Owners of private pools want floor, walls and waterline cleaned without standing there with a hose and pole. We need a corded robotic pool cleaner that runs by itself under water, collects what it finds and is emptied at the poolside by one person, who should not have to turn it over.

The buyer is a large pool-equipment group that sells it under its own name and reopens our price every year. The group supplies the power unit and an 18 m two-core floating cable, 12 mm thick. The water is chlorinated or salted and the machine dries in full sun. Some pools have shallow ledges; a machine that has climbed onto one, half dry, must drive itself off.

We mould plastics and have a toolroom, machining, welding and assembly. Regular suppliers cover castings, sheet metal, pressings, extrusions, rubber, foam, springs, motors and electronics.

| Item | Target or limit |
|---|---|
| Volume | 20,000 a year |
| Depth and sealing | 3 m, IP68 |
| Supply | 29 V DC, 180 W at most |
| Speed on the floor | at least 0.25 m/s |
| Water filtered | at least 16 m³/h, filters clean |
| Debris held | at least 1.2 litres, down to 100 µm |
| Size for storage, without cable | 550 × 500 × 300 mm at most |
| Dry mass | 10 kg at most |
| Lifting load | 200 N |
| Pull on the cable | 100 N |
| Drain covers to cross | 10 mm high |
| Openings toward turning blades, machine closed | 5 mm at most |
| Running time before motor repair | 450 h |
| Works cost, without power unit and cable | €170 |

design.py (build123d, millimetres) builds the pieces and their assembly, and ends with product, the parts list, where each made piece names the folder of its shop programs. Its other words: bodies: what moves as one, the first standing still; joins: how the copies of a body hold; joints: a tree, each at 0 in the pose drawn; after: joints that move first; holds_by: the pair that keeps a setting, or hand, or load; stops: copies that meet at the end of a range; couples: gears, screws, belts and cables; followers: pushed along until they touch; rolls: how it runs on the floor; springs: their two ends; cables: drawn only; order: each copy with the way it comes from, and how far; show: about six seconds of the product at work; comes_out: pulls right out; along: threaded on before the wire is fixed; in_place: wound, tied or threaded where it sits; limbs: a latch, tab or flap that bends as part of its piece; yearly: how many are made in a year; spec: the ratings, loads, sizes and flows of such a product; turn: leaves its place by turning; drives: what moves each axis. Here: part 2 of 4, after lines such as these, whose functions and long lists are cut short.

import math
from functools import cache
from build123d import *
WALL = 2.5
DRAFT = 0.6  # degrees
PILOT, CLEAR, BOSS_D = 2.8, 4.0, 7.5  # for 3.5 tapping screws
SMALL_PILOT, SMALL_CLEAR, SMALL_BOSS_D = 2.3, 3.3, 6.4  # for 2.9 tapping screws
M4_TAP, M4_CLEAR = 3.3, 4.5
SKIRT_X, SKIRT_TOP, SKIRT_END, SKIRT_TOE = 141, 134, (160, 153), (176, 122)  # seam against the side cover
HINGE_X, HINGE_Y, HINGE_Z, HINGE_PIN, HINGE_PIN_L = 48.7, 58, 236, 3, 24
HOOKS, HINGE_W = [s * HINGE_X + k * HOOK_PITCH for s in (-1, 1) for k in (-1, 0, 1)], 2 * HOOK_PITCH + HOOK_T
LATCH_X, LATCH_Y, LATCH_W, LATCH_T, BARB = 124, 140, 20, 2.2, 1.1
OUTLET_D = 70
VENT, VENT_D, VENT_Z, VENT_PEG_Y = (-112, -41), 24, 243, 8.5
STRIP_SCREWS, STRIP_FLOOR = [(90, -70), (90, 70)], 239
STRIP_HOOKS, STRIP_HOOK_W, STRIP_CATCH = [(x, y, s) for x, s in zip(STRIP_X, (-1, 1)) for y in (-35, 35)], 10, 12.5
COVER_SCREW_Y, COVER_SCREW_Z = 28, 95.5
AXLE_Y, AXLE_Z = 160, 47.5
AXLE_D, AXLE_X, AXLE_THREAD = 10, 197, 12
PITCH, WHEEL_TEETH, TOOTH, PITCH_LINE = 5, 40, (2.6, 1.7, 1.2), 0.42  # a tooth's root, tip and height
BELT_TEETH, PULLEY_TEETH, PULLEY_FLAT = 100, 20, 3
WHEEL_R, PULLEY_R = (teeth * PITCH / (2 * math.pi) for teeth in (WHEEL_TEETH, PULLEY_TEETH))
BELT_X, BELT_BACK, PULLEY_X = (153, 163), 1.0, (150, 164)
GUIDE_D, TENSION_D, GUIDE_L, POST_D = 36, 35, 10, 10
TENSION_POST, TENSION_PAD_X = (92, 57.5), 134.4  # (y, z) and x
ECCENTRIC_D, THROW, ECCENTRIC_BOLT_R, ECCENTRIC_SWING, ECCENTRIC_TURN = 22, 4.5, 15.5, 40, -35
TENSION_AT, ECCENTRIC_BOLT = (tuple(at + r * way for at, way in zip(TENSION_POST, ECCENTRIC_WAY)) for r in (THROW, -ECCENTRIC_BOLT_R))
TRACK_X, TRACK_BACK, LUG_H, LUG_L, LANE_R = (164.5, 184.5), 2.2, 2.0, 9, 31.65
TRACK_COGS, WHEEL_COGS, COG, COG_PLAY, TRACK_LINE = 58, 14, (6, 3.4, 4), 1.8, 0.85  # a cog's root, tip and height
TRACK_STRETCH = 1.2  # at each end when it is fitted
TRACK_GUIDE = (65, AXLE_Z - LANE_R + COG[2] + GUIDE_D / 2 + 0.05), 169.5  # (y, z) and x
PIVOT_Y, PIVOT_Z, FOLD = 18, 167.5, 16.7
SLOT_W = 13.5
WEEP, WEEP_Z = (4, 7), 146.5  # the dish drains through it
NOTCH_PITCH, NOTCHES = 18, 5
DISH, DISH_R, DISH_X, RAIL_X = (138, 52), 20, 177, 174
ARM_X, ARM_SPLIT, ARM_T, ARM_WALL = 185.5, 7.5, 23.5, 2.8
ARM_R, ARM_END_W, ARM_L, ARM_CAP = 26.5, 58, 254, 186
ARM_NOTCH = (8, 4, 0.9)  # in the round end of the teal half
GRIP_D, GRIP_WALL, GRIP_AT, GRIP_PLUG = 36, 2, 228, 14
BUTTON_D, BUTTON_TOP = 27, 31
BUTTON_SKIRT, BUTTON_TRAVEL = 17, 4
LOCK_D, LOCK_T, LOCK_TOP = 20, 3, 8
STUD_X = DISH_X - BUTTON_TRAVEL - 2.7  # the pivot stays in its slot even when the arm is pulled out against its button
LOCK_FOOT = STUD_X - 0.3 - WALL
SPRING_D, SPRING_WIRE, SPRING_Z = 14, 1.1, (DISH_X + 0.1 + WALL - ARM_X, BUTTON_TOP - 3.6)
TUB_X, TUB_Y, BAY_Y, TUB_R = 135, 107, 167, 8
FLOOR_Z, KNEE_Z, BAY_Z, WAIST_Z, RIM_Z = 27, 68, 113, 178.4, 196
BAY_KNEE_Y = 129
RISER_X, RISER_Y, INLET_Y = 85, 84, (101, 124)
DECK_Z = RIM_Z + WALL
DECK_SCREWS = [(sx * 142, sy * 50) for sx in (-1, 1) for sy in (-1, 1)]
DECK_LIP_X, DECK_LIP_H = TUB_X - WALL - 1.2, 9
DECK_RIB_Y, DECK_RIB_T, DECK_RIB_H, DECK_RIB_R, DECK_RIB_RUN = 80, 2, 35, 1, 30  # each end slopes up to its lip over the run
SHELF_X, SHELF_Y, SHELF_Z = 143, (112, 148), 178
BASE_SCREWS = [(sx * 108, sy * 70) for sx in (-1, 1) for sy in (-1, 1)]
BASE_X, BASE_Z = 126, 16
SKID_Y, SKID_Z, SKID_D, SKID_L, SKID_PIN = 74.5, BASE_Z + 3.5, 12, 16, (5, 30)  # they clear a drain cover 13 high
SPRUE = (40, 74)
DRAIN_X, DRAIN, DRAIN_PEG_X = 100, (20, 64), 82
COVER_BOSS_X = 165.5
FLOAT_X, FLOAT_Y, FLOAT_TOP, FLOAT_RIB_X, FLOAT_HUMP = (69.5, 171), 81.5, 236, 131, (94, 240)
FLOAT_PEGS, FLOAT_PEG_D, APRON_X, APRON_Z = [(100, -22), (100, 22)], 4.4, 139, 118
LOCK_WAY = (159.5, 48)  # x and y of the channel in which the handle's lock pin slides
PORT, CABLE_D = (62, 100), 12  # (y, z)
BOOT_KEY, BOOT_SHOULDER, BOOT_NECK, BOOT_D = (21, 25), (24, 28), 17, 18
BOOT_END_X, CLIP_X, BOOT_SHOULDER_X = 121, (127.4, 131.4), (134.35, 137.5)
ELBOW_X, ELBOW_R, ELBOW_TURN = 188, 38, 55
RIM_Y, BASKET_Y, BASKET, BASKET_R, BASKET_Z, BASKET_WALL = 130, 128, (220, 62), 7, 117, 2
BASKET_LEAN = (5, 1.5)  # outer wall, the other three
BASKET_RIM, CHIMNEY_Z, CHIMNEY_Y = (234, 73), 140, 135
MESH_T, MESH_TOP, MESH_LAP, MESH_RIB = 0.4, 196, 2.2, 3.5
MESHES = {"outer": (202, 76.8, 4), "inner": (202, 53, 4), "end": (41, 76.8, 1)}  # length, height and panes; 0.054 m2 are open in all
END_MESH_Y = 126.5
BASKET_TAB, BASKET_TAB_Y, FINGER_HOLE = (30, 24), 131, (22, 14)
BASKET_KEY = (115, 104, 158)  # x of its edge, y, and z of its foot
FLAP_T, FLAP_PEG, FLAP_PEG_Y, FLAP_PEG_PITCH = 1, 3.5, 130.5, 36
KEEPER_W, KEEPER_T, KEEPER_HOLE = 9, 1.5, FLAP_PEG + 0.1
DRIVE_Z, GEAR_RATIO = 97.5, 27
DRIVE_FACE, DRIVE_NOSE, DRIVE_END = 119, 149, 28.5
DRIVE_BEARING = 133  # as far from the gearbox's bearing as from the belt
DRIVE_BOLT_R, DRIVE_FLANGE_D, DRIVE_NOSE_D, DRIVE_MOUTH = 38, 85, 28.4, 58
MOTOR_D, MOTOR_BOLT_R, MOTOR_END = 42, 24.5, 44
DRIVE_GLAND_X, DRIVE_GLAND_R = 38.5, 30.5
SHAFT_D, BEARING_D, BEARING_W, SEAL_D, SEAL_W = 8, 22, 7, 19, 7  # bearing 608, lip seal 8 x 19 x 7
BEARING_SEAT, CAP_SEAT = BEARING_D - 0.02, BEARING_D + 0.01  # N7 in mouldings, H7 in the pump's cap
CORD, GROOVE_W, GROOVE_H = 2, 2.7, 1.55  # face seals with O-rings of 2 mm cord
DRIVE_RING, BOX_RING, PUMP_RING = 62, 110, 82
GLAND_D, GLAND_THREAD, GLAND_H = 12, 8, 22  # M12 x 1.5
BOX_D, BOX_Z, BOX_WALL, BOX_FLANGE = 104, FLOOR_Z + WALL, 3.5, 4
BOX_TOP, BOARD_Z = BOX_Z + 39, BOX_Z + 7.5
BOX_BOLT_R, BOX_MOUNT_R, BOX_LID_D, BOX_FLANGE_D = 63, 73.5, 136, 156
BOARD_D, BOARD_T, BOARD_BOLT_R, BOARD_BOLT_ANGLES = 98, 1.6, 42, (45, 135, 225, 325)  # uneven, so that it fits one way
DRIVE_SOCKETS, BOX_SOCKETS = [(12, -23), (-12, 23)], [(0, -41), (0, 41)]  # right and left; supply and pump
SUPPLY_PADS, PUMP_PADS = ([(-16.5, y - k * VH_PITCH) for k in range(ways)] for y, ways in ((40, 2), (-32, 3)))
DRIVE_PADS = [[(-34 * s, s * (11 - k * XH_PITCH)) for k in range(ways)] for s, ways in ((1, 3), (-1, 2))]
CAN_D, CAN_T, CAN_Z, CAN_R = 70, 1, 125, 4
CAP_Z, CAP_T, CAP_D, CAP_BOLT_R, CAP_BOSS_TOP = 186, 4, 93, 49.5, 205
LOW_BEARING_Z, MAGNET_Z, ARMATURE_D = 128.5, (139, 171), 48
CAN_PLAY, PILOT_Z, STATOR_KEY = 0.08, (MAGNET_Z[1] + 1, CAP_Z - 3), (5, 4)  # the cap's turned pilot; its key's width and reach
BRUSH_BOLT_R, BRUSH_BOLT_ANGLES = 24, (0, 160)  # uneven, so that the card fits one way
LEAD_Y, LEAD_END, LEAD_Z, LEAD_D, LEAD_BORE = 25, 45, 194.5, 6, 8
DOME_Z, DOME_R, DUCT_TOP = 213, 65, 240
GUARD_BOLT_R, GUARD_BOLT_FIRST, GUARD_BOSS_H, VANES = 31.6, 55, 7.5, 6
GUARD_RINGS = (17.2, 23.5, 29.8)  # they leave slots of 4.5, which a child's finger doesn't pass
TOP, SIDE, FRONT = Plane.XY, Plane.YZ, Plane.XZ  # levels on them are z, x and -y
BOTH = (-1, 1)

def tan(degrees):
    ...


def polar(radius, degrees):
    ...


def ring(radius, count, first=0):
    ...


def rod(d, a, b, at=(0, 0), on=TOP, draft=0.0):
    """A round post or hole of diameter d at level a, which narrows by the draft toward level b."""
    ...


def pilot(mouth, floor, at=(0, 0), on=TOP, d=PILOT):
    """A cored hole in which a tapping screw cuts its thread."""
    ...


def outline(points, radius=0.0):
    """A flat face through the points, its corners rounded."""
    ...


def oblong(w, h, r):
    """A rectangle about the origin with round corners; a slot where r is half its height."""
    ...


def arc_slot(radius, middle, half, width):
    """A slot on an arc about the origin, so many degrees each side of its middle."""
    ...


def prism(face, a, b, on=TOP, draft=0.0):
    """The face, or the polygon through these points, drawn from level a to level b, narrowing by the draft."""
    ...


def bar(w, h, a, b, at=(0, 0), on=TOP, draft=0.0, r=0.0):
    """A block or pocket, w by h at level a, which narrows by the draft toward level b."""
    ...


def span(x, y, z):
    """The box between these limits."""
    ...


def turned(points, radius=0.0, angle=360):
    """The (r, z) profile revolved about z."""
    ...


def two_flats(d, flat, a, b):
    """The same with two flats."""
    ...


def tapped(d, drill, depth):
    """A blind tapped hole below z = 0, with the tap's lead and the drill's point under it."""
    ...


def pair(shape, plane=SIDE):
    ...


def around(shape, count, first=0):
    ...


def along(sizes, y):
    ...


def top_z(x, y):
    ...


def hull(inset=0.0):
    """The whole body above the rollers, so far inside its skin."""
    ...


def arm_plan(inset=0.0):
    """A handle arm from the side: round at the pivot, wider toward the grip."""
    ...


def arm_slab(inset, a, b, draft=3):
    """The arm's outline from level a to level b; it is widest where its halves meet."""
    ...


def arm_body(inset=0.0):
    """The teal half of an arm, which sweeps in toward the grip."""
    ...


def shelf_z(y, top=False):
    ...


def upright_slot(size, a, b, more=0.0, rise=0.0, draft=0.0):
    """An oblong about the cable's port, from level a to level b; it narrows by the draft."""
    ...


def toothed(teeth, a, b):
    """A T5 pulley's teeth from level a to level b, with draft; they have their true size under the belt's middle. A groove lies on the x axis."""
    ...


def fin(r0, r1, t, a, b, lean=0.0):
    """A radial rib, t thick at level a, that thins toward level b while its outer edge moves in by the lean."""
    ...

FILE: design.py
def make_axle():
    with BuildPart() as axle:
        Cylinder(AXLE_D / 2, 2 * AXLE_X)
        chamfer(axle.edges().filter_by(GeomType.CIRCLE), 0.5)
        add(pair(Pos(0, 0, AXLE_X) * tapped(4, M4_TAP, AXLE_THREAD), TOP), mode=Mode.SUBTRACT)
    return axle.part


def idler(d, journal):
    # A plain roller with a web between hub and rim
    bore, r, half = journal / 2 + 0.2, d / 2, GUIDE_L / 2
    side = [(bore, half - 0.4), (bore + 0.4, half), (bore + 1.9, half), (bore + 2.1, 1), (r - 2.1, 1), (r - 1.9, half), (r - 0.5, half),
            (r - 0.06, half - 0.5)]
    with BuildPart() as roller:
        add(turned([*side, (r, 0), *((u, -v) for u, v in reversed(side))]))
    return roller.part


def make_guide_roller():
    return idler(GUIDE_D, POST_D)


def make_tension_roller():
    return idler(TENSION_D, ECCENTRIC_D)


def eccentric_pockets():
    """They core out the thick side from both ends."""
    foot, end = TENSION_PAD_X, BELT_X[1] + 0.3
    middle = (foot + end) / 2
    with BuildSketch() as crescent:
        with Locations((THROW, 0)):
            Circle(ECCENTRIC_D / 2 - 2.2)
        Circle(POST_D / 2 + 2.4, mode=Mode.SUBTRACT)
        fillet(crescent.vertices().group_by(Axis.X)[0], 1.3)
    return [prism(crescent.face(), a, middle + s, draft=DRAFT) for a, s in ((foot, -1), (end, 1))]


def make_eccentric():
    # It turns on the chassis' post until the belt is tight, and a screw clamps its flange, which also shuts the screw's slot
    foot, seat, end, bolt, bore = TENSION_PAD_X, BELT_X[0] - 0.3, BELT_X[1] + 0.3, (-ECCENTRIC_BOLT_R, 0), POST_D / 2 + 0.1
    reach = ECCENTRIC_BOLT_R + 5
    with BuildPart() as eccentric:
        add(rod(2 * reach, foot, foot + WALL, draft=2) & bar(2 * reach, 3 * reach, foot, foot + WALL, (1 - reach, 0), draft=2))
        add(rod(ECCENTRIC_D + 2 * (seat - foot) * tan(DRAFT), foot, end, (THROW, 0), draft=DRAFT))
        chamfer(eccentric.edges().sort_by(Axis.Z)[-1], 0.4)
        add([Pos(THROW, 0) * rib for rib in around(fin(ECCENTRIC_D / 2 - 0.7, ECCENTRIC_D / 2 + 2.7, 2, foot, seat, 1), 3)])
        add([rod(BOSS_D + 0.6, foot, seat - 2, bolt, draft=DRAFT), Rot(0, 0, 180) * fin(bore, ECCENTRIC_BOLT_R, 2.2, foot, seat - 3)])
        add(turned([(0, foot), (bore + 0.45, foot), (bore + 0.1, seat), (bore, end), (0, end)]), mode=Mode.SUBTRACT)
        add([pilot(foot, seat - 4, bolt), *eccentric_pockets()], mode=Mode.SUBTRACT)
    return eccentric.part


def make_drive_pulley():
    """It sits on the two flats of the gearmotor's shaft."""
    inner, outer = PULLEY_X
    with BuildPart() as pulley:
        add(toothed(PULLEY_TEETH, inner + WALL, outer))
        add(turned([(0, inner), (PULLEY_R + 2.6, inner), (PULLEY_R + 2.6, inner + WALL - 0.6), (PULLEY_R + 0.6, inner + WALL), (0, inner + WALL)]))
        add(rod(23.6, outer, inner + WALL, draft=1).cut(rod(13.2, inner, outer, draft=1), *around(fin(5, 12.6, 1.8, inner, outer - 1), 4, 45)),
            mode=Mode.SUBTRACT)
        add(two_flats(SHAFT_D + 0.1, PULLEY_FLAT + 0.05, inner, outer), mode=Mode.SUBTRACT)
    return pulley.part


class Loop:
    """The pitch line round wheels (centre, radius), anticlockwise; a negative radius presses on its back."""

    def __init__(self, wheels, teeth):
        self.wheels = [(Vector(centre), radius) for centre, radius in wheels]
        steps = list(zip(self.wheels, self.wheels[1:] + self.wheels[:1]))
        self.ways = [math.atan2((b - a).Y, (b - a).X) - math.asin((rb - ra) / (b - a).length) for (a, ra), (b, rb) in steps]
        self.runs = [math.sqrt((b - a).length ** 2 - (rb - ra) ** 2) for (a, ra), (b, rb) in steps]
        self.arcs = [abs(r) * (math.copysign(1, r) * (self.ways[k] - self.ways[k - 1]) % math.tau) for k, (_, r) in enumerate(self.wheels)]
        self.length, self.teeth = sum(self.runs) + sum(self.arcs), teeth
        self.first = (math.pi / 2 - self.ways[-1]) % math.tau * self.wheels[0][1]

    def at(self, tooth, along=0.0, inward=0.0):
        """A point near that tooth. Tooth 0 lies at the far end of the first wheel."""
        s = (self.first + tooth * self.length / self.teeth + along) % self.length
        for k, (centre, r) in enumerate(self.wheels):
            if s <= self.arcs[k] + self.runs[k] + 1e-9:
                way, run = self.ways[k - 1] + min(s, self.arcs[k]) / r, max(s - self.arcs[k], 0)
                return centre + Vector(-math.sin(way), math.cos(way)) * (inward - r) + Vector(math.cos(way), math.sin(way)) * run
            s -= self.arcs[k] + self.runs[k]

    def toothed(self, inward, points, shift=0.0):
        """A face so far inside the pitch line, with these (along, inward) points at each tooth."""
        return Wire.make_polygon([self.at(k + shift, s, inward + h) for k in range(self.teeth) for s, h in points])

    def back(self, thickness):
        edges, s = [], -self.first
        for arc, run in zip(self.arcs, self.runs):
            a, b, c, d = (self.at(0, s + step, PITCH_LINE - thickness) for step in (0, arc / 2, arc, arc + run))
            edges += [Edge.make_three_point_arc(a, b, c), Edge.make_line(c, d)]
            s += arc + run
        return Wire(edges)


def tooth_points(root, tip, height):
    return [(-root / 2, 0), (-tip / 2, height), (tip / 2, height), (root / 2, 0)]


BELT_LOOP = Loop([((AXLE_Y, AXLE_Z), WHEEL_R), ((0, DRIVE_Z), PULLEY_R), (TENSION_AT, PITCH_LINE - BELT_BACK - TENSION_D / 2)], BELT_TEETH)
TRACK_LOOP = Loop([((s * (AXLE_Y - TRACK_STRETCH), AXLE_Z), LANE_R + TRACK_LINE) for s in (1, -1)], TRACK_COGS)
LEADING_TOOTH = min((BELT_LOOP.at(k) for k in range(BELT_LOOP.teeth)), key=lambda point: point.X)
PULLEY_TURN = math.degrees(math.atan2(LEADING_TOOTH.Y - DRIVE_Z, LEADING_TOOTH.X))


def make_belt():
    with BuildPart() as belt:
        extrude(Face(BELT_LOOP.back(BELT_BACK), [BELT_LOOP.toothed(PITCH_LINE, tooth_points(*TOOTH))]), BELT_X[1] - BELT_X[0], dir=(0, 0, 1))
    return belt.part


def make_track():
    """Cogs inside, and between them lugs outside. It is shorter than its run, so that it pulls tight."""
    lug = [(-LUG_L / 2 - 0.4, 0), (-LUG_L / 2, -LUG_H), (0, -LUG_H), (LUG_L / 2, -LUG_H), (LUG_L / 2 + 0.4, 0)]
    land = (TRACK_LOOP.length / TRACK_COGS / 2, 0)
    tread, cogs = TRACK_LOOP.toothed(TRACK_LINE - TRACK_BACK, lug, 0.5), TRACK_LOOP.toothed(TRACK_LINE, [*tooth_points(*COG), land])
    with BuildPart() as track:
        extrude(Face(tread, [cogs]), TRACK_X[1] - TRACK_X[0], dir=(0, 0, 1))
    return track.part


# ---------------------------------------------------------------- Handle; an arm lies along x, z points out


TAB = [(DISH_X + 0.2, PIVOT_Z - DISH[1] / 2), (DISH_X + 0.2, SKIRT_TOP), (COVER_BOSS_X, COVER_SCREW_Z + 10), (COVER_BOSS_X, COVER_SCREW_Z - 7)]


def dish_outline(less, x):
    return (SIDE.location * Pos(0, PIVOT_Z, x) * oblong(DISH[0] - less, DISH[1] - less, DISH_R - less / 2)).outer_wire()


def make_handle_track():
    """The right one as fitted: the dished slot, the notches behind it and a tab that the side cover's screws clamp."""
    travel, centre = (NOTCHES - 1) * NOTCH_PITCH, (0, PIVOT_Z)
    flange = bar(DISH[0] + 10, DISH[1] + 10, 170, 190, centre, SIDE, r=DISH_R + 5) & hull(WALL)
    tab = prism([*TAB, *((x + WALL, z) for x, z in reversed(TAB))], -40, 40, FRONT) & bar(2 * COVER_SCREW_Y + 16, 120, 160, 182,
                                                                                          (0, TAB[-1][1] + 60), SIDE, r=6)
    with BuildPart() as track:
        add(Solid.make_loft([dish_outline(6, RAIL_X), dish_outline(0.6, RAIL_X + 2.2), dish_outline(0.9, 186)], ruled=True))
        add(hull(0.2), mode=Mode.INTERSECT)
        add(flange.cut(hull(2 * WALL)))
        add(tab.cut(bar(18, 40, 160, 182, (0, DRIVE_Z - 12), SIDE, r=8)))
        add(bar(travel + LOCK_D + 5, LOCK_D + 5, RAIL_X + 1, RAIL_X - LOCK_T, centre, SIDE, 2, r=LOCK_D / 2 + 2))
        add(Solid.make_loft([dish_outline(10.5, DISH_X), dish_outline(2.5, 185)], ruled=True), mode=Mode.SUBTRACT)
        add(bar(travel + SLOT_W, SLOT_W, 165, 180, centre, SIDE, r=SLOT_W), mode=Mode.SUBTRACT)
        add([rod(LOCK_D + 0.5, 165, RAIL_X, (k * NOTCH_PITCH - travel / 2, PIVOT_Z), SIDE) for k in range(NOTCHES)], mode=Mode.SUBTRACT)
        add([rod(CLEAR, 160, 170, (s * COVER_SCREW_Y, COVER_SCREW_Z), SIDE) for s in BOTH], mode=Mode.SUBTRACT)
        add(bar(*WEEP, 186, 170, (0, WEEP_Z), SIDE, DRAFT, r=1), mode=Mode.SUBTRACT)
    return track.part


def make_inner_arm():
    """The white half, with the pivot stud, a coned pad that lets the handle skew, and the plug for the grip."""
    pad, tip, plug = DISH_X + 0.1 - ARM_X, STUD_X - ARM_X, GRIP_D - 2 * GRIP_WALL - 0.1
    tongue = Solid.make_loft([Pos(0, 0, z) * arm_plan(ARM_WALL + less).outer_wire() for z, less in ((ARM_SPLIT - 1, 0.15), (ARM_SPLIT + 1.5, 0.3))],
                             ruled=True)
    room = Solid.make_loft([Pos(0, 0, z) * arm_plan(ARM_WALL + less).outer_wire() for z, less in ((WALL, 1.5), (ARM_SPLIT + 2, 1.3))], ruled=True)
    with BuildPart() as arm:
        add(arm_slab(0, 0, ARM_SPLIT))
        fillet(arm.faces().sort_by(Axis.Z)[0].edges(), 3)
        add(tongue)
        add(room.cut(*(bar(1.6, 70, 0, ARM_SPLIT, (x, 0), draft=1) for x in (50, 100, 150, 195))), mode=Mode.SUBTRACT)
        add([turned([(0, 0), (11.5, 0), (11.35, pad + 0.5), (SLOT_W / 2 + 1, pad), (0, pad)]), rod(SLOT_W - 0.45, pad, tip, draft=DRAFT)])
        add(Pos(GRIP_AT, 0) * turned([(0, 0), (plug / 2, 0), (plug / 2 - 0.14, 0.8 - GRIP_PLUG), (plug / 2 - 0.9, -GRIP_PLUG), (0, -GRIP_PLUG)]))
        add([rod(18, WALL, SPRING_Z[0], draft=1), rod(8.35, 0, tip, draft=DRAFT), rod(plug - 5, WALL, WALL - GRIP_PLUG, (GRIP_AT, 0), draft=1)], mode=Mode.SUBTRACT)
    return arm.part


def arm_notch():
    w, h, depth = ARM_NOTCH
    return bar(4 * depth, w, ARM_SPLIT, ARM_SPLIT + h, (-ARM_R - depth + 0.2, 0), draft=2)


def make_outer_arm():
    """The teal half, with a sunk panel, a raised end and the button's well, which keeps the arm dry inside."""
    stop = BUTTON_SKIRT - BUTTON_TRAVEL
    with BuildPart() as arm:
        add(arm_body())
        add(arm_body(-0.9) & prism([(ARM_CAP, 0), (ARM_CAP + 1, 30), (270, 30), (270, 0)], -40, 40, FRONT))
        add(arm_body(ARM_WALL), mode=Mode.SUBTRACT)
        add(bar(ARM_CAP + 12, 2 * ARM_R - 16, ARM_T - 1, ARM_T + 2, (ARM_CAP / 2 - 12, 0), r=14), mode=Mode.SUBTRACT)
        add([rod(BUTTON_D + 5.4, ARM_T - 2, stop - 2.2, draft=1), rod(BUTTON_D + 0.6, stop, WALL, draft=1)])
        add([rod(BUTTON_D + 1, ARM_T, stop, draft=1), rod(BUTTON_D - 4, stop, 0, draft=1), arm_notch()], mode=Mode.SUBTRACT)
    return arm.part


def make_grip():
    with BuildPart() as grip:
        with BuildSketch():
            Circle(GRIP_D / 2)
            Circle(GRIP_D / 2 - GRIP_WALL, mode=Mode.SUBTRACT)
        extrude(amount=ARM_X, both=True)
    return grip.part


def make_button():
    r, seat = BUTTON_D / 2, SPRING_Z[1]
    with BuildPart() as button:
        with BuildSketch(FRONT):
            with BuildLine():
                Bezier((0, BUTTON_TOP), (r - 0.4, BUTTON_TOP), (r - 0.15, BUTTON_TOP - 6))
                Polyline((r - 0.15, BUTTON_TOP - 6), (r, BUTTON_SKIRT), (r - 2, BUTTON_SKIRT), (r - 2.2, seat - 2.6), (SPRING_D / 2 + 0.6, seat),
                         (3.7, seat), (3.45, LOCK_TOP),
                         (PILOT / 2 + 0.1, LOCK_TOP), (PILOT / 2 - 0.1, seat + 0.4), (0, seat + 0.4), (0, BUTTON_TOP))
            make_face()
        revolve(axis=Axis.Z)
    return button.part


def make_lock_pin():
    """Its head is a cup round the pivot stud; the spring draws its rim into a notch behind the slot."""
    foot, rim, r, cup = LOCK_FOOT - ARM_X, RAIL_X - ARM_X, LOCK_D / 2, SLOT_W / 2
    with BuildPart() as pin:
        with BuildSketch(FRONT):
            Polygon((CLEAR / 2, foot), (r + 0.07, foot), (r, rim - 0.5), (r - 0.5, rim), (cup + 0.05, rim), (cup, foot + WALL), (3.88, foot + WALL),
                    (3.65, LOCK_TOP), (CLEAR / 2 - 0.23, LOCK_TOP), align=None)
        revolve(axis=Axis.Z)
    return pin.part


def make_button_spring():
    with BuildPart() as spring:
        with BuildSketch():
            Circle(SPRING_D / 2)
            Circle(SPRING_D / 2 - SPRING_WIRE, mode=Mode.SUBTRACT)
        extrude(amount=SPRING_Z[1] - SPRING_Z[0])
    return spring.part


# ---------------------------------------------------------------- Chassis, deck and filters


def wall_x(z):
    """Where the inside of the chassis' right wall stands."""
    return TUB_X - WALL - (WAIST_Z - z) * tan(DRAFT)


def tub_profile(inset=0.0):
    """The chassis from the side: a well between the rollers and a filter bay over each."""
    half = [(TUB_Y - 0.7 - inset, FLOOR_Z + inset), (TUB_Y - inset, KNEE_Z + inset / 4), (BAY_KNEE_Y - 0.6 * inset, BAY_Z + inset),
            (BAY_Y + 20, BAY_Z + inset), (BAY_Y + 20, RIM_Z + 20)]
    return prism(outline([*half, *((-y, z) for y, z in reversed(half))], 4 - inset), -TUB_X - 5, TUB_X + 5, SIDE)


def tub_room(inset=WALL, top=RIM_Z + 1):
    more = 2 * ((top - WAIST_Z) * tan(DRAFT) - inset)
    return bar(2 * TUB_X + more, 2 * BAY_Y + more, top, 0, draft=DRAFT, r=TUB_R + more / 2) & tub_profile(inset)


def intake_shaft(top=BASKET_Z - 0.3 - WALL):
    """The front intake, from the floor up to the roof of its riser."""
    return bar(2 * RISER_X + 2, TUB_Y - RISER_Y - 5, FLOOR_Z - 0.5, top, (0, 0.7 - (TUB_Y + RISER_Y) / 2), draft=DRAFT, r=3)


def riser_room():
    """The upper half of the front intake, which opens under the basket's chimney."""
    return bar(2 * RISER_X, INLET_Y[1] - INLET_Y[0], BASKET_Z, KNEE_Z - 5, (0, -sum(INLET_Y) / 2), draft=DRAFT, r=3)


def roller_post(at, x, ribbed=True):
    """A hollow post on the right wall, with a ribbed shoulder; its end goes into the side cover."""
    root, end = TUB_X - 3, x + GUIDE_L + 7
    post = turned([(0, root), (POST_D / 2 + 0.45, root), (POST_D / 2, x - 0.3), (POST_D / 2, end - 0.6), (POST_D / 2 - 0.6, end), (0, end)])
    post = post.fuse(*around(fin(0, 8.6, 2.2, root, x - 0.3, 2), 4, 45)) if ribbed else post
    return SIDE.location * Pos(at) * post.cut(rod(6.6, end, TUB_X - 1.5, draft=DRAFT))


def tension_pad():
    """The flat face in the right wall on which the eccentric is clamped."""
    pad = rod(2 * ECCENTRIC_BOLT_R + 13, TUB_X - 3, TENSION_PAD_X, TENSION_POST, SIDE, 3) & span((0, 200), (0, TUB_Y - TUB_R + 1), (0, 200))
    return pad.cut(rod(POST_D - 2, 0, 200, TENSION_POST, SIDE))


def tension_slot():
    return prism(Pos(TENSION_POST) * arc_slot(ECCENTRIC_BOLT_R, 180, ECCENTRIC_SWING, CLEAR), TUB_X - 5, TUB_X + 2, SIDE)


def boot_hole():
    """In the left wall. The cable's plug passes through it, and it keeps the boot from turning."""
    return Rot(0, 0, 180) * upright_slot(BOOT_KEY, TUB_X - 5, TUB_X + 2, 0.4)


def cover_boss(at):
    """A gusseted boss for a side cover's screw, which also takes the handle's pull."""
    boss = rod(BOSS_D + 0.7, TUB_X - 2, COVER_BOSS_X, draft=DRAFT)
    gussets = around(fin(0, 17, 2.4, TUB_X - 2, COVER_BOSS_X - 1, 22), 2, 90) + around(fin(0, 12, 2.2, TUB_X - 2, COVER_BOSS_X - 3, 15), 2)
    return SIDE.location * Pos(at) * boss.fuse(*gussets)


def drive_bolts():
    return [(y, DRIVE_Z + z) for y, z in ring(DRIVE_BOLT_R, 4, 45)]


def drain_pegs():
    return [(DRAIN_PEG_X, k * DRAIN[1] * 0.4) for k in (-1, 0, 1)]


def make_chassis():
    floor = FLOOR_Z + WALL
    riser = bar(2 * RISER_X + 7, 52, FLOOR_Z, BASKET_Z - 0.3, (0, -RISER_Y - 24.7), draft=DRAFT, r=5.5).cut(riser_room())
    nose_lugs = [(SHELF_X, s * y, shelf_z(y)) for s in BOTH for y in SHELF_Y]
    wells = [(s * COVER_SCREW_Y, COVER_SCREW_Z) for s in BOTH]
    with BuildPart() as chassis:
        add(bar(2 * TUB_X, 2 * BAY_Y, WAIST_Z, 0, draft=DRAFT, r=TUB_R) & tub_profile())
        add(bar(2 * TUB_X, 2 * BAY_Y, WAIST_Z, RIM_Z, draft=DRAFT, r=TUB_R))
        add(tub_room().cut(*pair(riser, FRONT)), mode=Mode.SUBTRACT)
        add(pair(intake_shaft(), FRONT), mode=Mode.SUBTRACT)
        # Hatch for the control box's lid, posts for the base plate, drains and their pegs, keepers for the skid pins
        add([rod(BOX_LID_D + 1.2, floor, FLOOR_Z, draft=2), *(rod(CLEAR, FLOOR_Z, floor, at) for at in ring(BOX_MOUNT_R, 4, 45))], mode=Mode.SUBTRACT)
        add([rod(BOSS_D + 0.3, floor - 1, floor + 11, at, draft=DRAFT) for at in BASE_SCREWS])
        add([pilot(FLOOR_Z, floor + 9, at) for at in BASE_SCREWS], mode=Mode.SUBTRACT)
        add([bar(DRAIN[0], DRAIN[1] / 3 - 3, FLOOR_Z - 1, floor + 1, (s * DRAIN_X, k * (DRAIN[1] / 3 + 1.5)), r=3) for s in BOTH
             for k in (-1, 0, 1)], mode=Mode.SUBTRACT)
        add([rod(FLAP_PEG, FLOOR_Z + 1, FLOOR_Z - 4, (s * x, y), draft=1) for s in BOTH for x, y in drain_pegs()])
        add([bar(2, 8, FLOOR_Z + 1, SKID_Z + SKID_PIN[0] / 2 + 0.2, (sx * (SKID_PIN[1] / 2 - 1.5), sy * SKID_Y), draft=1) for sx in BOTH
             for sy in BOTH])
        add(rod(4.6, FLOOR_Z + 1, SKID_Z + SKID_PIN[0] / 2, SPRUE))  # what stays of the sprue
        # Lugs for the noses and the deck
        lugs = [shape for x, y, z in nose_lugs for shape in (rod(BOSS_D + 0.3, z, z - 14.5, (x, y), draft=DRAFT),
                                                             bar(x - TUB_X + 1, 2.2, z - 0.3, z - 13.5, ((x + TUB_X - 3) / 2, y), draft=DRAFT))]
        lugs += [shape for x, y in DECK_SCREWS if x > 0 for shape in (rod(BOSS_D + 0.4, WAIST_Z, RIM_Z, (x, y), draft=DRAFT),
                                                                      bar(x - TUB_X + 1, 2.3, WAIST_Z, RIM_Z, ((x + TUB_X - 3) / 2, y), draft=DRAFT))]
        add([shape for lug in lugs for shape in pair(lug)])
        add([pilot(z, z - 12.5, (s * x, y)) for s in BOTH for x, y, z in nose_lugs] + [pilot(RIM_Z, WAIST_Z + 2, at) for at in DECK_SCREWS],
            mode=Mode.SUBTRACT)
        # Side walls: roller posts, bosses for the side covers, seats for the drives
        posts = [roller_post((s * TRACK_GUIDE[0][0], TRACK_GUIDE[0][1]), TRACK_GUIDE[1]) for s in BOTH]
        add([shape for post in (*posts, tension_pad(), roller_post(TENSION_POST, BELT_X[0], ribbed=False)) for shape in pair(post)])
        add([shape for at in wells for shape in pair(cover_boss(at))]
            + [rod(9, s * (TUB_X - 2), s * (TUB_X + 0.2), at, SIDE, 3) for s in BOTH for at in drive_bolts()])
        add([pilot(s * COVER_BOSS_X, s * (TUB_X + 3), at, SIDE) for s in BOTH for at in wells]
            + [rod(CLEAR, s * (TUB_X - 5), s * (TUB_X + 2), at, SIDE) for s in BOTH for at in drive_bolts()], mode=Mode.SUBTRACT)
        add([rod(DRIVE_NOSE_D + 0.4, s * (TUB_X - 5), s * (TUB_X + 2), (0, DRIVE_Z), SIDE) for s in BOTH], mode=Mode.SUBTRACT)
        add([*pair(tension_slot()), boot_hole()], mode=Mode.SUBTRACT)
    return chassis.part


def make_base_plate():
    """The sole, with the two intakes, the drain slots, ribs that hold the drain flaps and cradles for the skid rollers."""
    floor, mouth_y = BASE_Z + WALL, 0.7 - (TUB_Y + RISER_Y) / 2
    w, d = 2 * RISER_X + 2, TUB_Y - RISER_Y - 5
    pin_d, pin_l = SKID_PIN
    collars = [bar(w + 5.4, d + 5.4, floor - 1, FLOOR_Z + 1, (0, s * mouth_y), draft=1, r=5) for s in BOTH]
    wells = [rod(13.4, floor - 1, FLOOR_Z + 1, at, draft=1) for at in BASE_SCREWS]
    cradles = [bar(pin_l + 4.6, 20, floor - 1, SKID_Z + 4, (0, s * SKID_Y), draft=1, r=2) for s in BOTH]
    flap_ribs = [bar(1.8, DRAIN[1], floor - 1, FLOOR_Z - FLAP_T, (s * DRAIN_PEG_X + k * 3.8, 0), draft=1) for s in BOTH for k in BOTH]
    stiffeners = [bar(1.8, 2 * SKID_Y - 16, floor - 1, floor + 4, (s * 12, 0), draft=1) for s in BOTH]
    with BuildPart() as plate:
        add(bar(2 * BASE_X, 2 * TUB_Y - 1.4, FLOOR_Z, BASE_Z, draft=1, r=10))
        fillet(plate.faces().sort_by(Axis.Z)[0].edges(), 2)
        add(bar(2 * (BASE_X - WALL), 2 * (TUB_Y - WALL) - 1.4, FLOOR_Z, floor, draft=1, r=7.5).cut(*collars, *wells, *cradles, *flap_ribs, *stiffeners),
            mode=Mode.SUBTRACT)
        add([bar(w + 0.4, d + 0.1, BASE_Z, FLOOR_Z, (0, s * (mouth_y + 0.2)), draft=1, r=3) for s in BOTH], mode=Mode.SUBTRACT)
        add([rod(8.6, BASE_Z, FLOOR_Z - WALL, at, draft=1) for at in BASE_SCREWS] + [rod(CLEAR, BASE_Z, FLOOR_Z, at) for at in BASE_SCREWS],
            mode=Mode.SUBTRACT)
        add([bar(28, 6, BASE_Z, floor, (s * (DRAIN_X + 3), k * 11), r=3) for s in BOTH for k in range(-3, 4)], mode=Mode.SUBTRACT)
        for s in BOTH:
            add(bar(SKID_L + 1, SKID_D + 3, FLOOR_Z, BASE_Z, (0, s * SKID_Y), draft=1, r=1), mode=Mode.SUBTRACT)
            add([bar(5, 15.5, FLOOR_Z, floor, (sx * (pin_l / 2 - 2), s * SKID_Y), draft=1) for sx in BOTH], mode=Mode.SUBTRACT)
            add([rod(pin_d + 0.1, -pin_l / 2 - 0.3, pin_l / 2 + 0.3, (s * SKID_Y, SKID_Z), SIDE),
                 bar(pin_l + 0.8, pin_d + 0.4, FLOOR_Z, SKID_Z, (0, s * SKID_Y), draft=1)], mode=Mode.SUBTRACT)
    return plate.part


def make_skid_roller():
    """Keeps the sole off drain covers and steps."""
    bore, r, half = SKID_PIN[0] / 2 + 0.15, SKID_D / 2, SKID_L / 2
    with BuildPart() as roller:
        with BuildSketch(FRONT):
            with BuildLine():
                Polyline((r - 1, -half), (bore, -half), (bore, half), (r - 1, half))
                ThreePointArc((r - 1, -half), (r, 0), (r - 1, half))
            make_face()
        revolve(axis=Axis.Z)
    return roller.part


def make_drain_flap():
    """Suction holds it against the floor; out of the pool it drops and lets the water go."""
    near, far = DRAIN_PEG_X - 6, DRAIN_X + DRAIN[0] / 2 + 4
    with BuildPart() as flap:
        with BuildSketch():
            with Locations(((near + far) / 2, 0)):
                RectangleRounded(far - near, DRAIN[1] + 8, 4)
            with Locations(drain_pegs()):
                Circle(FLAP_PEG / 2 - 0.15, mode=Mode.SUBTRACT)
        extrude(amount=FLAP_T)
    return flap.part


def shell_towers():
    return [(VENT, VENT_Z - WALL), *((at, STRIP_FLOOR - WALL) for at in STRIP_SCREWS)]


def hinge_fork():
    """Two cheeks and a web that carry a hinge pin of the front lid."""
    top, gap = HINGE_Z + 4.5, HINGE_W + 0.7
    with BuildSketch() as side:
        Polygon((-HINGE_Y - 9, RIM_Z + 1), (-HINGE_Y + 8.5, RIM_Z + 1), (-HINGE_Y + 7.5, top - 3), (-HINGE_Y + 4.5, top), (-HINGE_Y - 2.5, top),
                (-HINGE_Y - 4.8, top - 3), align=None)
    fork = prism(side.face(), HINGE_X - HINGE_W, HINGE_X + HINGE_W, SIDE) & bar(gap + 6.2, 40, RIM_Z, top + 1, (HINGE_X, -HINGE_Y), draft=DRAFT)
    return fork.cut(bar(gap + 0.1, 20, top + 1, RIM_Z, (HINGE_X, -HINGE_Y - 4.2), draft=DRAFT),
                    rod(HINGE_PIN - 0.06, HINGE_X - HINGE_W, HINGE_X + HINGE_W, (-HINGE_Y, HINGE_Z), SIDE))


def guard_bolts():
    return ring(GUARD_BOLT_R, 3, GUARD_BOLT_FIRST)


def guard_lugs(a, b):
    """Three lugs inside the outlet. The gaps between the propeller's blades pass them, so that it comes out from above."""
    return around(bar(9, SMALL_BOSS_D + 1, a, b, (GUARD_BOLT_R + 0.7, 0), draft=1, r=3.5), 3, GUARD_BOLT_FIRST)


def deck_rib():
    """The front one of two ribs that carry the pump and its suction from wall to wall; its sloping ends lead the deck into the chassis."""
    root, foot = RIM_Z + 1, RIM_Z - DECK_RIB_H
    half = [(DECK_LIP_X, root), (DECK_LIP_X, RIM_Z - DECK_LIP_H), (DECK_LIP_X - DECK_RIB_RUN, foot)]
    side = prism([*half, *((-x, z) for x, z in reversed(half))], 0, BAY_Y, FRONT)
    return side & bar(2 * TUB_X, DECK_RIB_T, root, foot, (0, -DECK_RIB_Y), draft=DRAFT)


def make_pump_deck():
    """Closes the chassis, carries the pump in its duct, the baskets, the lids and the centre shell."""
    duct, dome = OUTLET_D / 2, DOME_R
    inner = [(dome, RIM_Z), (dome - 4, DOME_Z), (duct + 0.3, DOME_Z), (duct, DUCT_TOP)]
    outer = [(duct + WALL - 0.3, DUCT_TOP), (duct + WALL, DOME_Z + WALL), (dome - 2, DOME_Z + WALL), (dome + 2, DECK_Z), (dome + 2, RIM_Z)]
    bell = outline(inner + outer)
    bell = bell.fillet_2d(3, [v for v in bell.vertices() if abs(v.Y - DOME_Z) < 0.1])
    with BuildPart() as deck:
        add(bar(2 * TUB_X + 1, 2 * BAY_Y + 2, RIM_Z, DECK_Z, r=TUB_R))
        add([bar(24, 13, RIM_Z, DECK_Z, (x - math.copysign(5.5, x), y), r=6) for x, y in DECK_SCREWS])
        add([bar(2, 312, RIM_Z + 1, RIM_Z - DECK_LIP_H, (s * DECK_LIP_X, 0), draft=1) for s in BOTH] + pair(deck_rib(), FRONT))
        under = deck.edges().filter_by_position(Axis.Z, RIM_Z - DECK_LIP_H + 1, RIM_Z + 1)
        fillet([edge for edge in under if abs(abs(edge.center().Y) - DECK_RIB_Y) < DECK_RIB_T], DECK_RIB_R)
        add([shape for fork in pair(hinge_fork()) for shape in pair(fork, FRONT)])
        add(turned([(0, RIM_Z), (dome + 1, RIM_Z), (dome - 3, DOME_Z), (0, DOME_Z)]), mode=Mode.SUBTRACT)
        add(Solid.revolve(FRONT * bell, 360, Axis.Z))
        add(guard_lugs(DUCT_TOP, DUCT_TOP - GUARD_BOSS_H))
        add([pilot(DUCT_TOP, DUCT_TOP - GUARD_BOSS_H, at, d=SMALL_PILOT) for at in guard_bolts()]
            + [rod(CLEAR, DOME_Z - 1, DOME_Z + 5, at) for at in ring(CAP_BOLT_R, 4, 45)], mode=Mode.SUBTRACT)
        add([rod(FLOAT_PEG_D, RIM_Z + 1, DECK_Z + 10, (s * x, y), draft=1) for s in BOTH for x, y in FLOAT_PEGS])
        for at, top in shell_towers():
            add([rod(14, RIM_Z + 1, top - 13, at, draft=1), rod(BOSS_D + 0.3, top - 14, top, at, draft=DRAFT)])
            add([rod(9.4, RIM_Z, top - 15.5, at, draft=1), pilot(top, top - 13, at)], mode=Mode.SUBTRACT)
        add([bar(BASKET[0] + 0.8, BASKET[1] + 0.8, RIM_Z, DECK_Z, (0, s * BASKET_Y), r=BASKET_R + 0.4) for s in BOTH], mode=Mode.SUBTRACT)
        add([bar(2 * BASKET_KEY[0] + 1.2, 4, RIM_Z, DECK_Z, (0, s * BASKET_KEY[1])) for s in BOTH], mode=Mode.SUBTRACT)
        add([bar(4.2, LATCH_W + 6, RIM_Z, DECK_Z, (sx * (LATCH_X - 2), sy * (LATCH_Y + 2))) for sx in BOTH for sy in BOTH], mode=Mode.SUBTRACT)
        add([rod(CLEAR + 0.5, RIM_Z, DECK_Z, at) for at in DECK_SCREWS], mode=Mode.SUBTRACT)
    return deck.part


def make_outlet_guard():
    """Swept vanes, three rings and a domed hub keep fingers from the propeller. Its screws are reached through the outlet."""
    r, top, (near, middle, far) = OUTLET_D / 2, top_z(OUTLET_D / 2 + 3, 0), GUARD_RINGS
    with BuildLine() as sweep_line:
        ThreePointArc((10.5, 0), polar(middle, 10), polar(r + 0.9, 32))
    vane = Solid.make_loft([Pos(0, 0, z) * sweep_line.wire().offset_2d(t / 2) for z, t in ((DUCT_TOP, 2), (top - 2.5, 1.6))], ruled=True)
    with BuildPart() as guard:
        add(turned([(r, DUCT_TOP), (r + 2.7, DUCT_TOP), (r + 2.5, top), (r + 1.4, top), (r + 0.2, top - 2)]))
        add([turned([(at - t, DUCT_TOP), (at + t, DUCT_TOP), (at + t - lean, high), (at - t + lean, high)])
             for at, t, lean, high in ((near, 0.7, 0.05, DUCT_TOP + 4), (middle, 1.1, 0.3, top - 5), (far, 0.7, 0.05, DUCT_TOP + 4))])
        with BuildSketch(FRONT):
            with BuildLine():
                Bezier((0, top), (11.6, top), (11.8, top - 5))
                Polyline((11.8, top - 5), (12, DUCT_TOP), (9.6, DUCT_TOP), (9.4, top - 5), (6, top - 3), (0, top - WALL), (0, top))
            make_face()
        revolve(axis=Axis.Z)
        add(around(vane, VANES) + guard_lugs(DUCT_TOP, DUCT_TOP + WALL))
        add([rod(d, low, top, at) for at in guard_bolts() for d, low in ((SMALL_CLEAR, DUCT_TOP), (6.4, DUCT_TOP + WALL))], mode=Mode.SUBTRACT)
    return guard.part

@cache
def float_block():
    """A slab on the deck with an apron that hangs down between chassis and flank."""
    (near, far), (hump_x, hump_z), (way_x, way_y) = FLOAT_X, FLOAT_HUMP, LOCK_WAY
    under_shell = [(hump_x, hump_z + 1), (hump_x + 1, FLOAT_TOP), (far - 30, FLOAT_TOP), (far + 1, FLOAT_TOP - 22), (far + 1, hump_z + 1)]
    with BuildPart() as block:
        add(bar(far - near, 2 * FLOAT_Y, DECK_Z, hump_z, ((near + far) / 2, 0), draft=1, r=6))
        add(bar(far - APRON_X + 1.4, 2 * FLOAT_Y, DECK_Z, APRON_Z, ((APRON_X - 1.4 + far) / 2, 0), draft=1, r=6))
        add(prism(under_shell, -90, 90, FRONT), mode=Mode.SUBTRACT)
        add([bar(40, 2 * way_y + 2 * abs(z - DECK_Z) * tan(1), z, DECK_Z, (way_x + 20 - abs(z - DECK_Z) * tan(1), 0), draft=1, r=6)
             for z in (APRON_Z, hump_z)], mode=Mode.SUBTRACT)
        add([bar(15.5, 30, hump_z, DECK_Z, (x, y + math.copysign(7.2, y)), draft=DRAFT, r=7) for x, y in STRIP_SCREWS], mode=Mode.SUBTRACT)
        add([bar(9, STRIP_HOOK_W + 6, FLOAT_TOP, FLOAT_TOP - 7, (x, y), draft=4, r=2) for x, y, s in STRIP_HOOKS if s > 0], mode=Mode.SUBTRACT)
    return block.part


def float_tower_hole():
    return rod(14.8, DECK_Z, FLOAT_TOP, (-VENT[0], -VENT[1]), draft=1)


def make_float():
    """Closed-cell foam high in the body, so that the robot lands on its rollers and weighs only about 4 N under water."""
    with BuildPart() as buoy:
        add(float_block())
        add([float_tower_hole(), *(rod(FLOAT_PEG_D - 0.2, DECK_Z, DECK_Z + 11, at, draft=1) for at in FLOAT_PEGS)], mode=Mode.SUBTRACT)
        add([bar(20, 17, APRON_Z, DECK_Z + 4, (x - 1, y), draft=1, r=6) for x, y in DECK_SCREWS if x > 0], mode=Mode.SUBTRACT)
    return buoy.part


def elbow_point(degrees):
    """On the cable's centre line in the boot's elbow: the place and the heading."""
    across, up = polar(ELBOW_R, degrees - 90)
    way = polar(1, degrees)
    return Vector(ELBOW_X + across, PORT[0], PORT[1] + ELBOW_R + up), Vector(way[0], 0, way[1])


def boot_run(d, start, beyond=0.0):
    """A round of diameter d along the cable, from that x to so far past the elbow."""
    bend = Axis((ELBOW_X, PORT[0], PORT[1] + ELBOW_R), (0, -1, 0))
    elbow = Solid.revolve(Face(Wire.make_circle(d / 2, Plane((ELBOW_X, *PORT), z_dir=(1, 0, 0)))), ELBOW_TURN, bend)
    end, way = elbow_point(ELBOW_TURN)
    tail = [Solid.make_cylinder(d / 2, beyond, Plane(end, z_dir=way))] if beyond else []
    return rod(d, start, ELBOW_X, PORT, SIDE).fuse(elbow, *tail)


def make_cable_boot():
    """Moulded onto the floating cable. Its collar takes the cable's pull, its key stops up the chassis' hole, and its elbow leads the cable upward."""
    with BuildPart() as boot:
        add([upright_slot(BOOT_KEY, CLIP_X[0] - 0.1, BOOT_END_X), rod(BOOT_NECK, CLIP_X[0] - 1, CLIP_X[1] + 1, PORT, SIDE),
             upright_slot(BOOT_KEY, CLIP_X[1] + 0.1, BOOT_SHOULDER_X[0]), upright_slot(BOOT_SHOULDER, *BOOT_SHOULDER_X),
             upright_slot(BOOT_SHOULDER, BOOT_SHOULDER_X[1], BOOT_SHOULDER_X[1] + 2.5, draft=45)])
        add(boot_run(BOOT_D, BOOT_SHOULDER_X[0] + 1))
        add(boot_run(CABLE_D, BOOT_END_X - 1, 1), mode=Mode.SUBTRACT)
    return boot.part


def make_cable_clip():
    """A fork that snaps over the boot's neck, inside the chassis' wall; a hand reaches its tab through a basket's opening."""
    r, half, throat = BOOT_NECK / 2 + 0.1, 18, BOOT_NECK / 2 - 0.6
    with BuildSketch() as fork:
        with Locations((0, 4)):
            RectangleRounded(2 * half, 34, 4)
        with Locations((0, 26)):
            RectangleRounded(20, 24, 4)
        with Locations((0, 30)):
            Circle(3, mode=Mode.SUBTRACT)
        Circle(r, mode=Mode.SUBTRACT)
        Polygon((-throat, 0), (-throat, -7), (-r - 1.5, -14), (r + 1.5, -14), (throat, -7), (throat, 0), align=None, mode=Mode.SUBTRACT)
    with BuildPart() as clip:
        add([prism(Pos(PORT) * fork.face(), sum(CLIP_X) / 2, x, SIDE) for x in CLIP_X])
    return clip.part


def basket_body(inset=0.0, top=DECK_Z):
    """The front basket tapers most on its outer side, where the filtered water must get away."""
    def level(z):
        outer, other = ((DECK_Z - z) * tan(lean) + inset for lean in BASKET_LEAN)
        return (Pos(0, (outer - other) / 2 - BASKET_Y, z) * oblong(BASKET[0] - 2 * other, BASKET[1] - outer - other, BASKET_R - other)).outer_wire()
    return Solid.make_loft([level(BASKET_Z + inset), level(top)], ruled=True)


def mesh_places():
    """Each mesh of the front basket, and its middle on the wall's inside; z points into the basket."""
    def wall(kind, centre, reach, inward, lean):
        z = MESH_TOP - MESHES[kind][1] / 2 * math.cos(math.radians(lean))
        at = Vector(*centre, z) - Vector(inward) * (reach - BASKET_WALL - (DECK_Z - z) * tan(lean))
        return kind, Plane(at, Vector(0, 0, 1).cross(Vector(inward)), Vector(*inward, tan(lean)))
    return [wall("outer", (0, -BASKET_Y), BASKET[1] / 2, (0, 1), BASKET_LEAN[0]), wall("inner", (0, -BASKET_Y), BASKET[1] / 2, (0, -1), BASKET_LEAN[1]),
            *(wall("end", (0, -END_MESH_Y), BASKET[0] / 2, (-s, 0), BASKET_LEAN[1]) for s in BOTH)]


def upright(place):
    """The upright plane through a mesh's middle; z points out of the basket."""
    return Plane(place.origin, place.x_dir, (-place.z_dir.X, -place.z_dir.Y, 0))


def basket_panes(kind, place):
    length, height, count = MESHES[kind]
    pitch, depth = (length - 2 * MESH_LAP + MESH_RIB) / count, height / 2 * place.z_dir.Z + 0.5
    return [bar(pitch - MESH_RIB, height - 2 * MESH_LAP, -depth, depth + BASKET_WALL, ((k - (count - 1) / 2) * pitch, 0), upright(place), r=3)
            for k in range(count)]


def finger_holes():
    return pair(bar(*FINGER_HOLE, BASKET[0] / 2 - 4, BASKET[0] / 2 + 2, (-BASKET_TAB_Y, DECK_Z + BASKET_WALL + BASKET_TAB[1] / 2), SIDE, r=6))


def flap_pegs():
    return [(k * FLAP_PEG_PITCH, -FLAP_PEG_Y) for k in range(-2, 3)]


def make_filter_basket():
    """An open frame with panes all round and down to its floor, so that it drains; two tabs lift it.
    The flap on its chimney keeps the dirt in, and a rib at each end lets it into the deck one way round only."""
    near, far, rim = INLET_Y[0] + 1.4, INLET_Y[1], DECK_Z + BASKET_WALL
    chimney = bar(2 * RISER_X + 4.4, 50, BASKET_Z, CHIMNEY_Z, (0, 25 - CHIMNEY_Y), draft=DRAFT, r=4)
    key_x, key_y, key_z = BASKET_KEY
    tab = bar(2.6, BASKET_TAB[0], rim - 1, rim + BASKET_TAB[1], (BASKET[0] / 2 - 0.4, -BASKET_TAB_Y), draft=DRAFT)
    tab &= bar(BASKET_TAB[0] + 1, 2 * BASKET_TAB[1], 0, BASKET[0], (-BASKET_TAB_Y, rim), SIDE, r=8)
    with BuildPart() as basket:
        add(basket_body())
        add(bar(*BASKET_RIM, DECK_Z, rim, (0, -RIM_Y), r=13))
        add(bar(2 * key_x, 2.4, DECK_Z, key_z, (0, -key_y), draft=DRAFT))
        add(basket_body(BASKET_WALL, DECK_Z + 3).cut(chimney), mode=Mode.SUBTRACT)
        add(bar(2 * RISER_X, far - near, BASKET_Z, CHIMNEY_Z, (0, -(near + far) / 2), draft=DRAFT, r=3), mode=Mode.SUBTRACT)
        add(bar(2 * RISER_X, CHIMNEY_Y - far - 4, BASKET_Z, CHIMNEY_Z - BASKET_WALL, (0, -(CHIMNEY_Y + far) / 2 + 0.1), draft=DRAFT, r=2),
            mode=Mode.SUBTRACT)
        add([rod(FLAP_PEG, CHIMNEY_Z - 1, CHIMNEY_Z + 4, at, draft=1) for at in flap_pegs()] + pair(tab))
        add([pane for mesh in mesh_places() for pane in basket_panes(*mesh)] + finger_holes(), mode=Mode.SUBTRACT)
    return basket.part


def filter_mesh(kind):
    with BuildPart() as mesh:
        with BuildSketch():
            RectangleRounded(*MESHES[kind][:2], 3)
        extrude(amount=MESH_T)
    return mesh.part


def make_intake_flap():
    near = INLET_Y[0] - 0.1
    with BuildPart() as flap:
        with BuildSketch():
            with Locations((0, -(near + CHIMNEY_Y) / 2)):
                RectangleRounded(2 * RISER_X + 4, CHIMNEY_Y - near, 3)
            with Locations(flap_pegs()):
                Circle(FLAP_PEG / 2 - 0.15, mode=Mode.SUBTRACT)
        extrude(amount=FLAP_T)
    return flap.part


def make_flap_keeper():
    """A strip over the intake flap's fixed edge, welded to the pegs."""
    with BuildPart() as keeper:
        with BuildSketch():
            with Locations((0, -FLAP_PEG_Y)):
                RectangleRounded(2 * RISER_X - 8, KEEPER_W, 3)
            with Locations(flap_pegs()):
                Circle(KEEPER_HOLE / 2, mode=Mode.SUBTRACT)
        extrude(amount=KEEPER_T)
    return keeper.part


# ---------------------------------------------------------------- Sealed units


def groove(bore, level, looks=1):
    """The groove for a face seal, in a face at that level which looks up (1) or down (-1)."""
    r, floor = (bore + CORD) / 2, level - looks * GROOVE_H
    return turned([(r - GROOVE_W / 2, level), (r - GROOVE_W / 2 + 0.05, floor), (r + GROOVE_W / 2 - 0.05, floor), (r + GROOVE_W / 2, level)])


def make_drive_cover():
    """Carries the gearmotor, its bearing and its seal. z points out to the side."""
    face, top = DRIVE_FACE, DRIVE_FACE + 11
    mounts, closers, motor = ring(DRIVE_BOLT_R, 4, 45), ring(DRIVE_BOLT_R, 4), ring(MOTOR_BOLT_R, 3, 90)
    with BuildPart() as cover:
        add(rod(DRIVE_FLANGE_D, face, face + 3))
        add(turned([(0, face + 1), (DRIVE_NOSE_D / 2 + 0.2, face + 1), (DRIVE_NOSE_D / 2 - 0.1, DRIVE_NOSE - SEAL_W),
                    (DRIVE_NOSE_D / 2 - 2, DRIVE_NOSE), (0, DRIVE_NOSE)]))
        add([rod(BOSS_D + 0.3, face + 1, wall_x(DRIVE_Z + at[1]) - 0.02, at, draft=DRAFT) for at in mounts]
            + [rod(BOSS_D + 0.3, face + 1, top, at, draft=DRAFT) for at in closers])
        add([rod(SMALL_BOSS_D + 0.3, face + 1, top + 0.5, at, draft=DRAFT) for at in motor]
            + around(fin(12, DRIVE_BOLT_R - 2.5, 2, face + 1, top - 2), 4, 45))
        add([pilot(top + 3, face, at) for at in mounts] + [pilot(face, top, at) for at in closers]
            + [pilot(face, top - 1.8, at, d=SMALL_PILOT) for at in motor], mode=Mode.SUBTRACT)
        seat, lip = BEARING_SEAT / 2, SEAL_D / 2
        add(turned([(0, face), (seat + 1.5, face), (seat + 1.05, face + 0.5), (seat + 1, face + 2.5), (seat + 0.5, DRIVE_BEARING),
                    (seat, DRIVE_BEARING + 0.5), (seat, DRIVE_BEARING + BEARING_W), (7.5, DRIVE_BEARING + BEARING_W), (7.5, DRIVE_NOSE - SEAL_W), (lip, DRIVE_NOSE - SEAL_W),
                    (lip, DRIVE_NOSE - 0.5), (lip + 0.5, DRIVE_NOSE), (0, DRIVE_NOSE)]), mode=Mode.SUBTRACT)
    return cover.part


def drive_case_room(inset=0.0):
    """The inside of the drive case, grown by the inset."""
    mouth, slim = DRIVE_MOUTH / 2 + inset, MOTOR_D / 2 + 1.3 + inset
    return turned([(0, DRIVE_FACE), (mouth, DRIVE_FACE), (mouth - 0.15, DRIVE_FACE - 7 - inset / 2), (slim + 0.8, DRIVE_FACE - 13 - inset / 2),
                   (slim, DRIVE_END + 3 - inset), (0, DRIVE_END + 3 - inset)])


def drive_port(d, a, b, draft=0.0):
    """A round about the gland's axis, between these distances from the case's axis."""
    return rod(d, -a, -b, (0, DRIVE_GLAND_X), SIDE, draft)


def make_drive_case():
    """The gland stands on its side, clear of the other drive."""
    with BuildPart() as case:
        add([drive_case_room(3), rod(DRIVE_FLANGE_D, DRIVE_FACE, DRIVE_FACE - 4, draft=1)])
        add(drive_port(GLAND_D + 6.4, MOTOR_D / 2 - 1, DRIVE_GLAND_R, 1))
        add([drive_case_room(), groove(DRIVE_RING, DRIVE_FACE), drive_port(GLAND_D, MOTOR_D / 2 - 1, DRIVE_GLAND_R)], mode=Mode.SUBTRACT)
        add([rod(CLEAR, DRIVE_FACE, DRIVE_FACE - 4, at) for at in ring(DRIVE_BOLT_R, 4)], mode=Mode.SUBTRACT)
    return case.part


def board_bolts(turn=0):
    """The board lies turned half round in its box."""
    return [polar(BOARD_BOLT_R, angle + turn) for angle in BOARD_BOLT_ANGLES]


def make_control_box():
    """It stands mouth down over the hatch in the chassis' floor, so that the board comes out from below."""
    roof, flange, ports = BOX_TOP - BOX_WALL, BOX_Z + BOX_FLANGE, DRIVE_SOCKETS + BOX_SOCKETS
    posts, bosses = board_bolts(180), ring(BOX_BOLT_R, 8, 22.5) + ring(BOX_MOUNT_R, 4, 45)
    with BuildPart() as box:
        add([rod(BOX_D + 6, BOX_Z, BOX_TOP, draft=1), rod(BOX_FLANGE_D, BOX_Z, flange, draft=1)])
        add([rod(BOSS_D + 0.3, flange - 1, BOX_Z + 15.5, at, draft=1) for at in bosses]
            + around(fin(0, BOX_D / 2, 2.4, BOX_TOP - 1, BOX_TOP + 3, 45), 2, 30))
        add(rod(BOX_D, BOX_Z, roof, draft=1), mode=Mode.SUBTRACT)
        add([rod(SMALL_BOSS_D + 0.4, roof + 1, BOARD_Z + BOARD_T, at, draft=DRAFT) for at in posts])
        add([rod(GLAND_D + 6, roof + 1, BOX_TOP - GLAND_THREAD, at, draft=1) for at in ports])
        add([groove(BOX_RING, BOX_Z, -1), *(rod(GLAND_D, BOX_TOP - GLAND_THREAD, BOX_TOP, at) for at in ports)], mode=Mode.SUBTRACT)
        add([pilot(BOARD_Z + BOARD_T, BOARD_Z + 11, at, d=SMALL_PILOT) for at in posts]
            + [rod(3, BOX_TOP, BOARD_Z + 14.5, at, draft=1) for at in posts], mode=Mode.SUBTRACT)
        add([pilot(BOX_Z, BOX_Z + 13.5, at) for at in bosses], mode=Mode.SUBTRACT)
    return box.part


def make_control_lid():
    """Ribbed on both sides against the water's pressure."""
    under, r = BOX_Z - BOX_WALL, BOX_D / 2 - 0.6
    with BuildPart() as lid:
        add(rod(BOX_LID_D, BOX_Z, under, draft=1))
        add(turned([(r - 2.4, BOX_Z - 1), (r - 2.2, BOX_Z + 3), (r - 0.5, BOX_Z + 3), (r - 0.05, BOX_Z + 2), (r, BOX_Z - 1)]))
        add(around(fin(0, r - 0.5, 2.4, BOX_Z - 1, BOX_Z + 4.5, 30), 4))
        add(turned([(26.8, under + 1), (27, under - 2), (29, under - 2), (29.2, under + 1)]))
        add([rod(CLEAR, under, BOX_Z, at) for at in ring(BOX_BOLT_R, 8, 22.5)], mode=Mode.SUBTRACT)
    return lid.part


def make_control_board():
    with BuildPart() as board:
        with BuildSketch():
            Circle(BOARD_D / 2)
            for places, d in ((board_bolts(), 3.2), (SUPPLY_PADS + PUMP_PADS, 1.7), (DRIVE_PADS[0], 0.95), (DRIVE_PADS[1], 1)):
                with Locations(places):
                    Circle(d / 2, mode=Mode.SUBTRACT)
        extrude(amount=BOARD_T)
    return board.part


def pump_flange():
    """The outline that can and cap share: round, with four ears."""
    with BuildSketch() as flange:
        Circle(CAP_D / 2)
        with PolarLocations(CAP_BOLT_R - 3, 4, 45):
            SlotOverall(19, 13)
    return flange.face()


def can_section(rim):
    """The drawn cup's wall from its middle out to that radius."""
    r, t = CAN_D / 2, CAN_T
    with BuildSketch(FRONT) as wall:
        Polygon((0, CAN_Z), (r + t, CAN_Z), (r + t, CAP_Z - t), (rim, CAP_Z - t), (rim, CAP_Z), (r, CAP_Z), (r, CAN_Z + t), (0, CAN_Z + t),
                align=None)
        for corner, radius in (((r + t, CAN_Z), CAN_R + t), ((r, CAN_Z + t), CAN_R), ((r + t, CAP_Z - t), CAN_R), ((r, CAP_Z), CAN_R + t)):
            fillet(vertices().sort_by_distance(corner)[0], radius)
    return wall.sketch.face()


def make_pump_can():
    with BuildPart() as can:
        revolve(can_section(CAP_BOLT_R + 10), Axis.Z)
        add(prism(pump_flange(), CAN_Z - 1, CAP_Z + 1), mode=Mode.INTERSECT)
        add([rod(CLEAR, CAP_Z - 2, CAP_Z, at) for at in ring(CAP_BOLT_R, 4, 45)], mode=Mode.SUBTRACT)
    return can.part


CAP_BORES = [(CAP_SEAT, CAP_Z, CAP_Z + 1 + BEARING_W), (SEAL_D, CAP_Z + 1 + BEARING_W, CAP_Z + 2 + BEARING_W + SEAL_W),
             (12, CAP_Z + 2 + BEARING_W + SEAL_W, CAP_BOSS_TOP + 1)]


def brush_bolts():
    return [polar(BRUSH_BOLT_R, angle) for angle in BRUSH_BOLT_ANGLES]


def stator_key(play=0.0):
    """The cap's key goes into the stator's notch while the glue is wet, and so sets the poles to the brushes."""
    (width, reach), top = STATOR_KEY, PILOT_Z[0] + 0.5
    return bar(2 + 2 * play, width + 2 * play, top, MAGNET_Z[1] - reach - 4 * play, (CAN_D / 2 - 1.9, 0), draft=DRAFT)


def lead_well():
    """Here the pump's lead turns down, and is buried in resin."""
    return rod(11, CAP_Z, LEAD_Z + 4.5, (0, -LEAD_Y), draft=3)


def lead_way():
    return rod(LEAD_BORE, CAP_D / 2, LEAD_Y + 2, (0, LEAD_Z), FRONT)
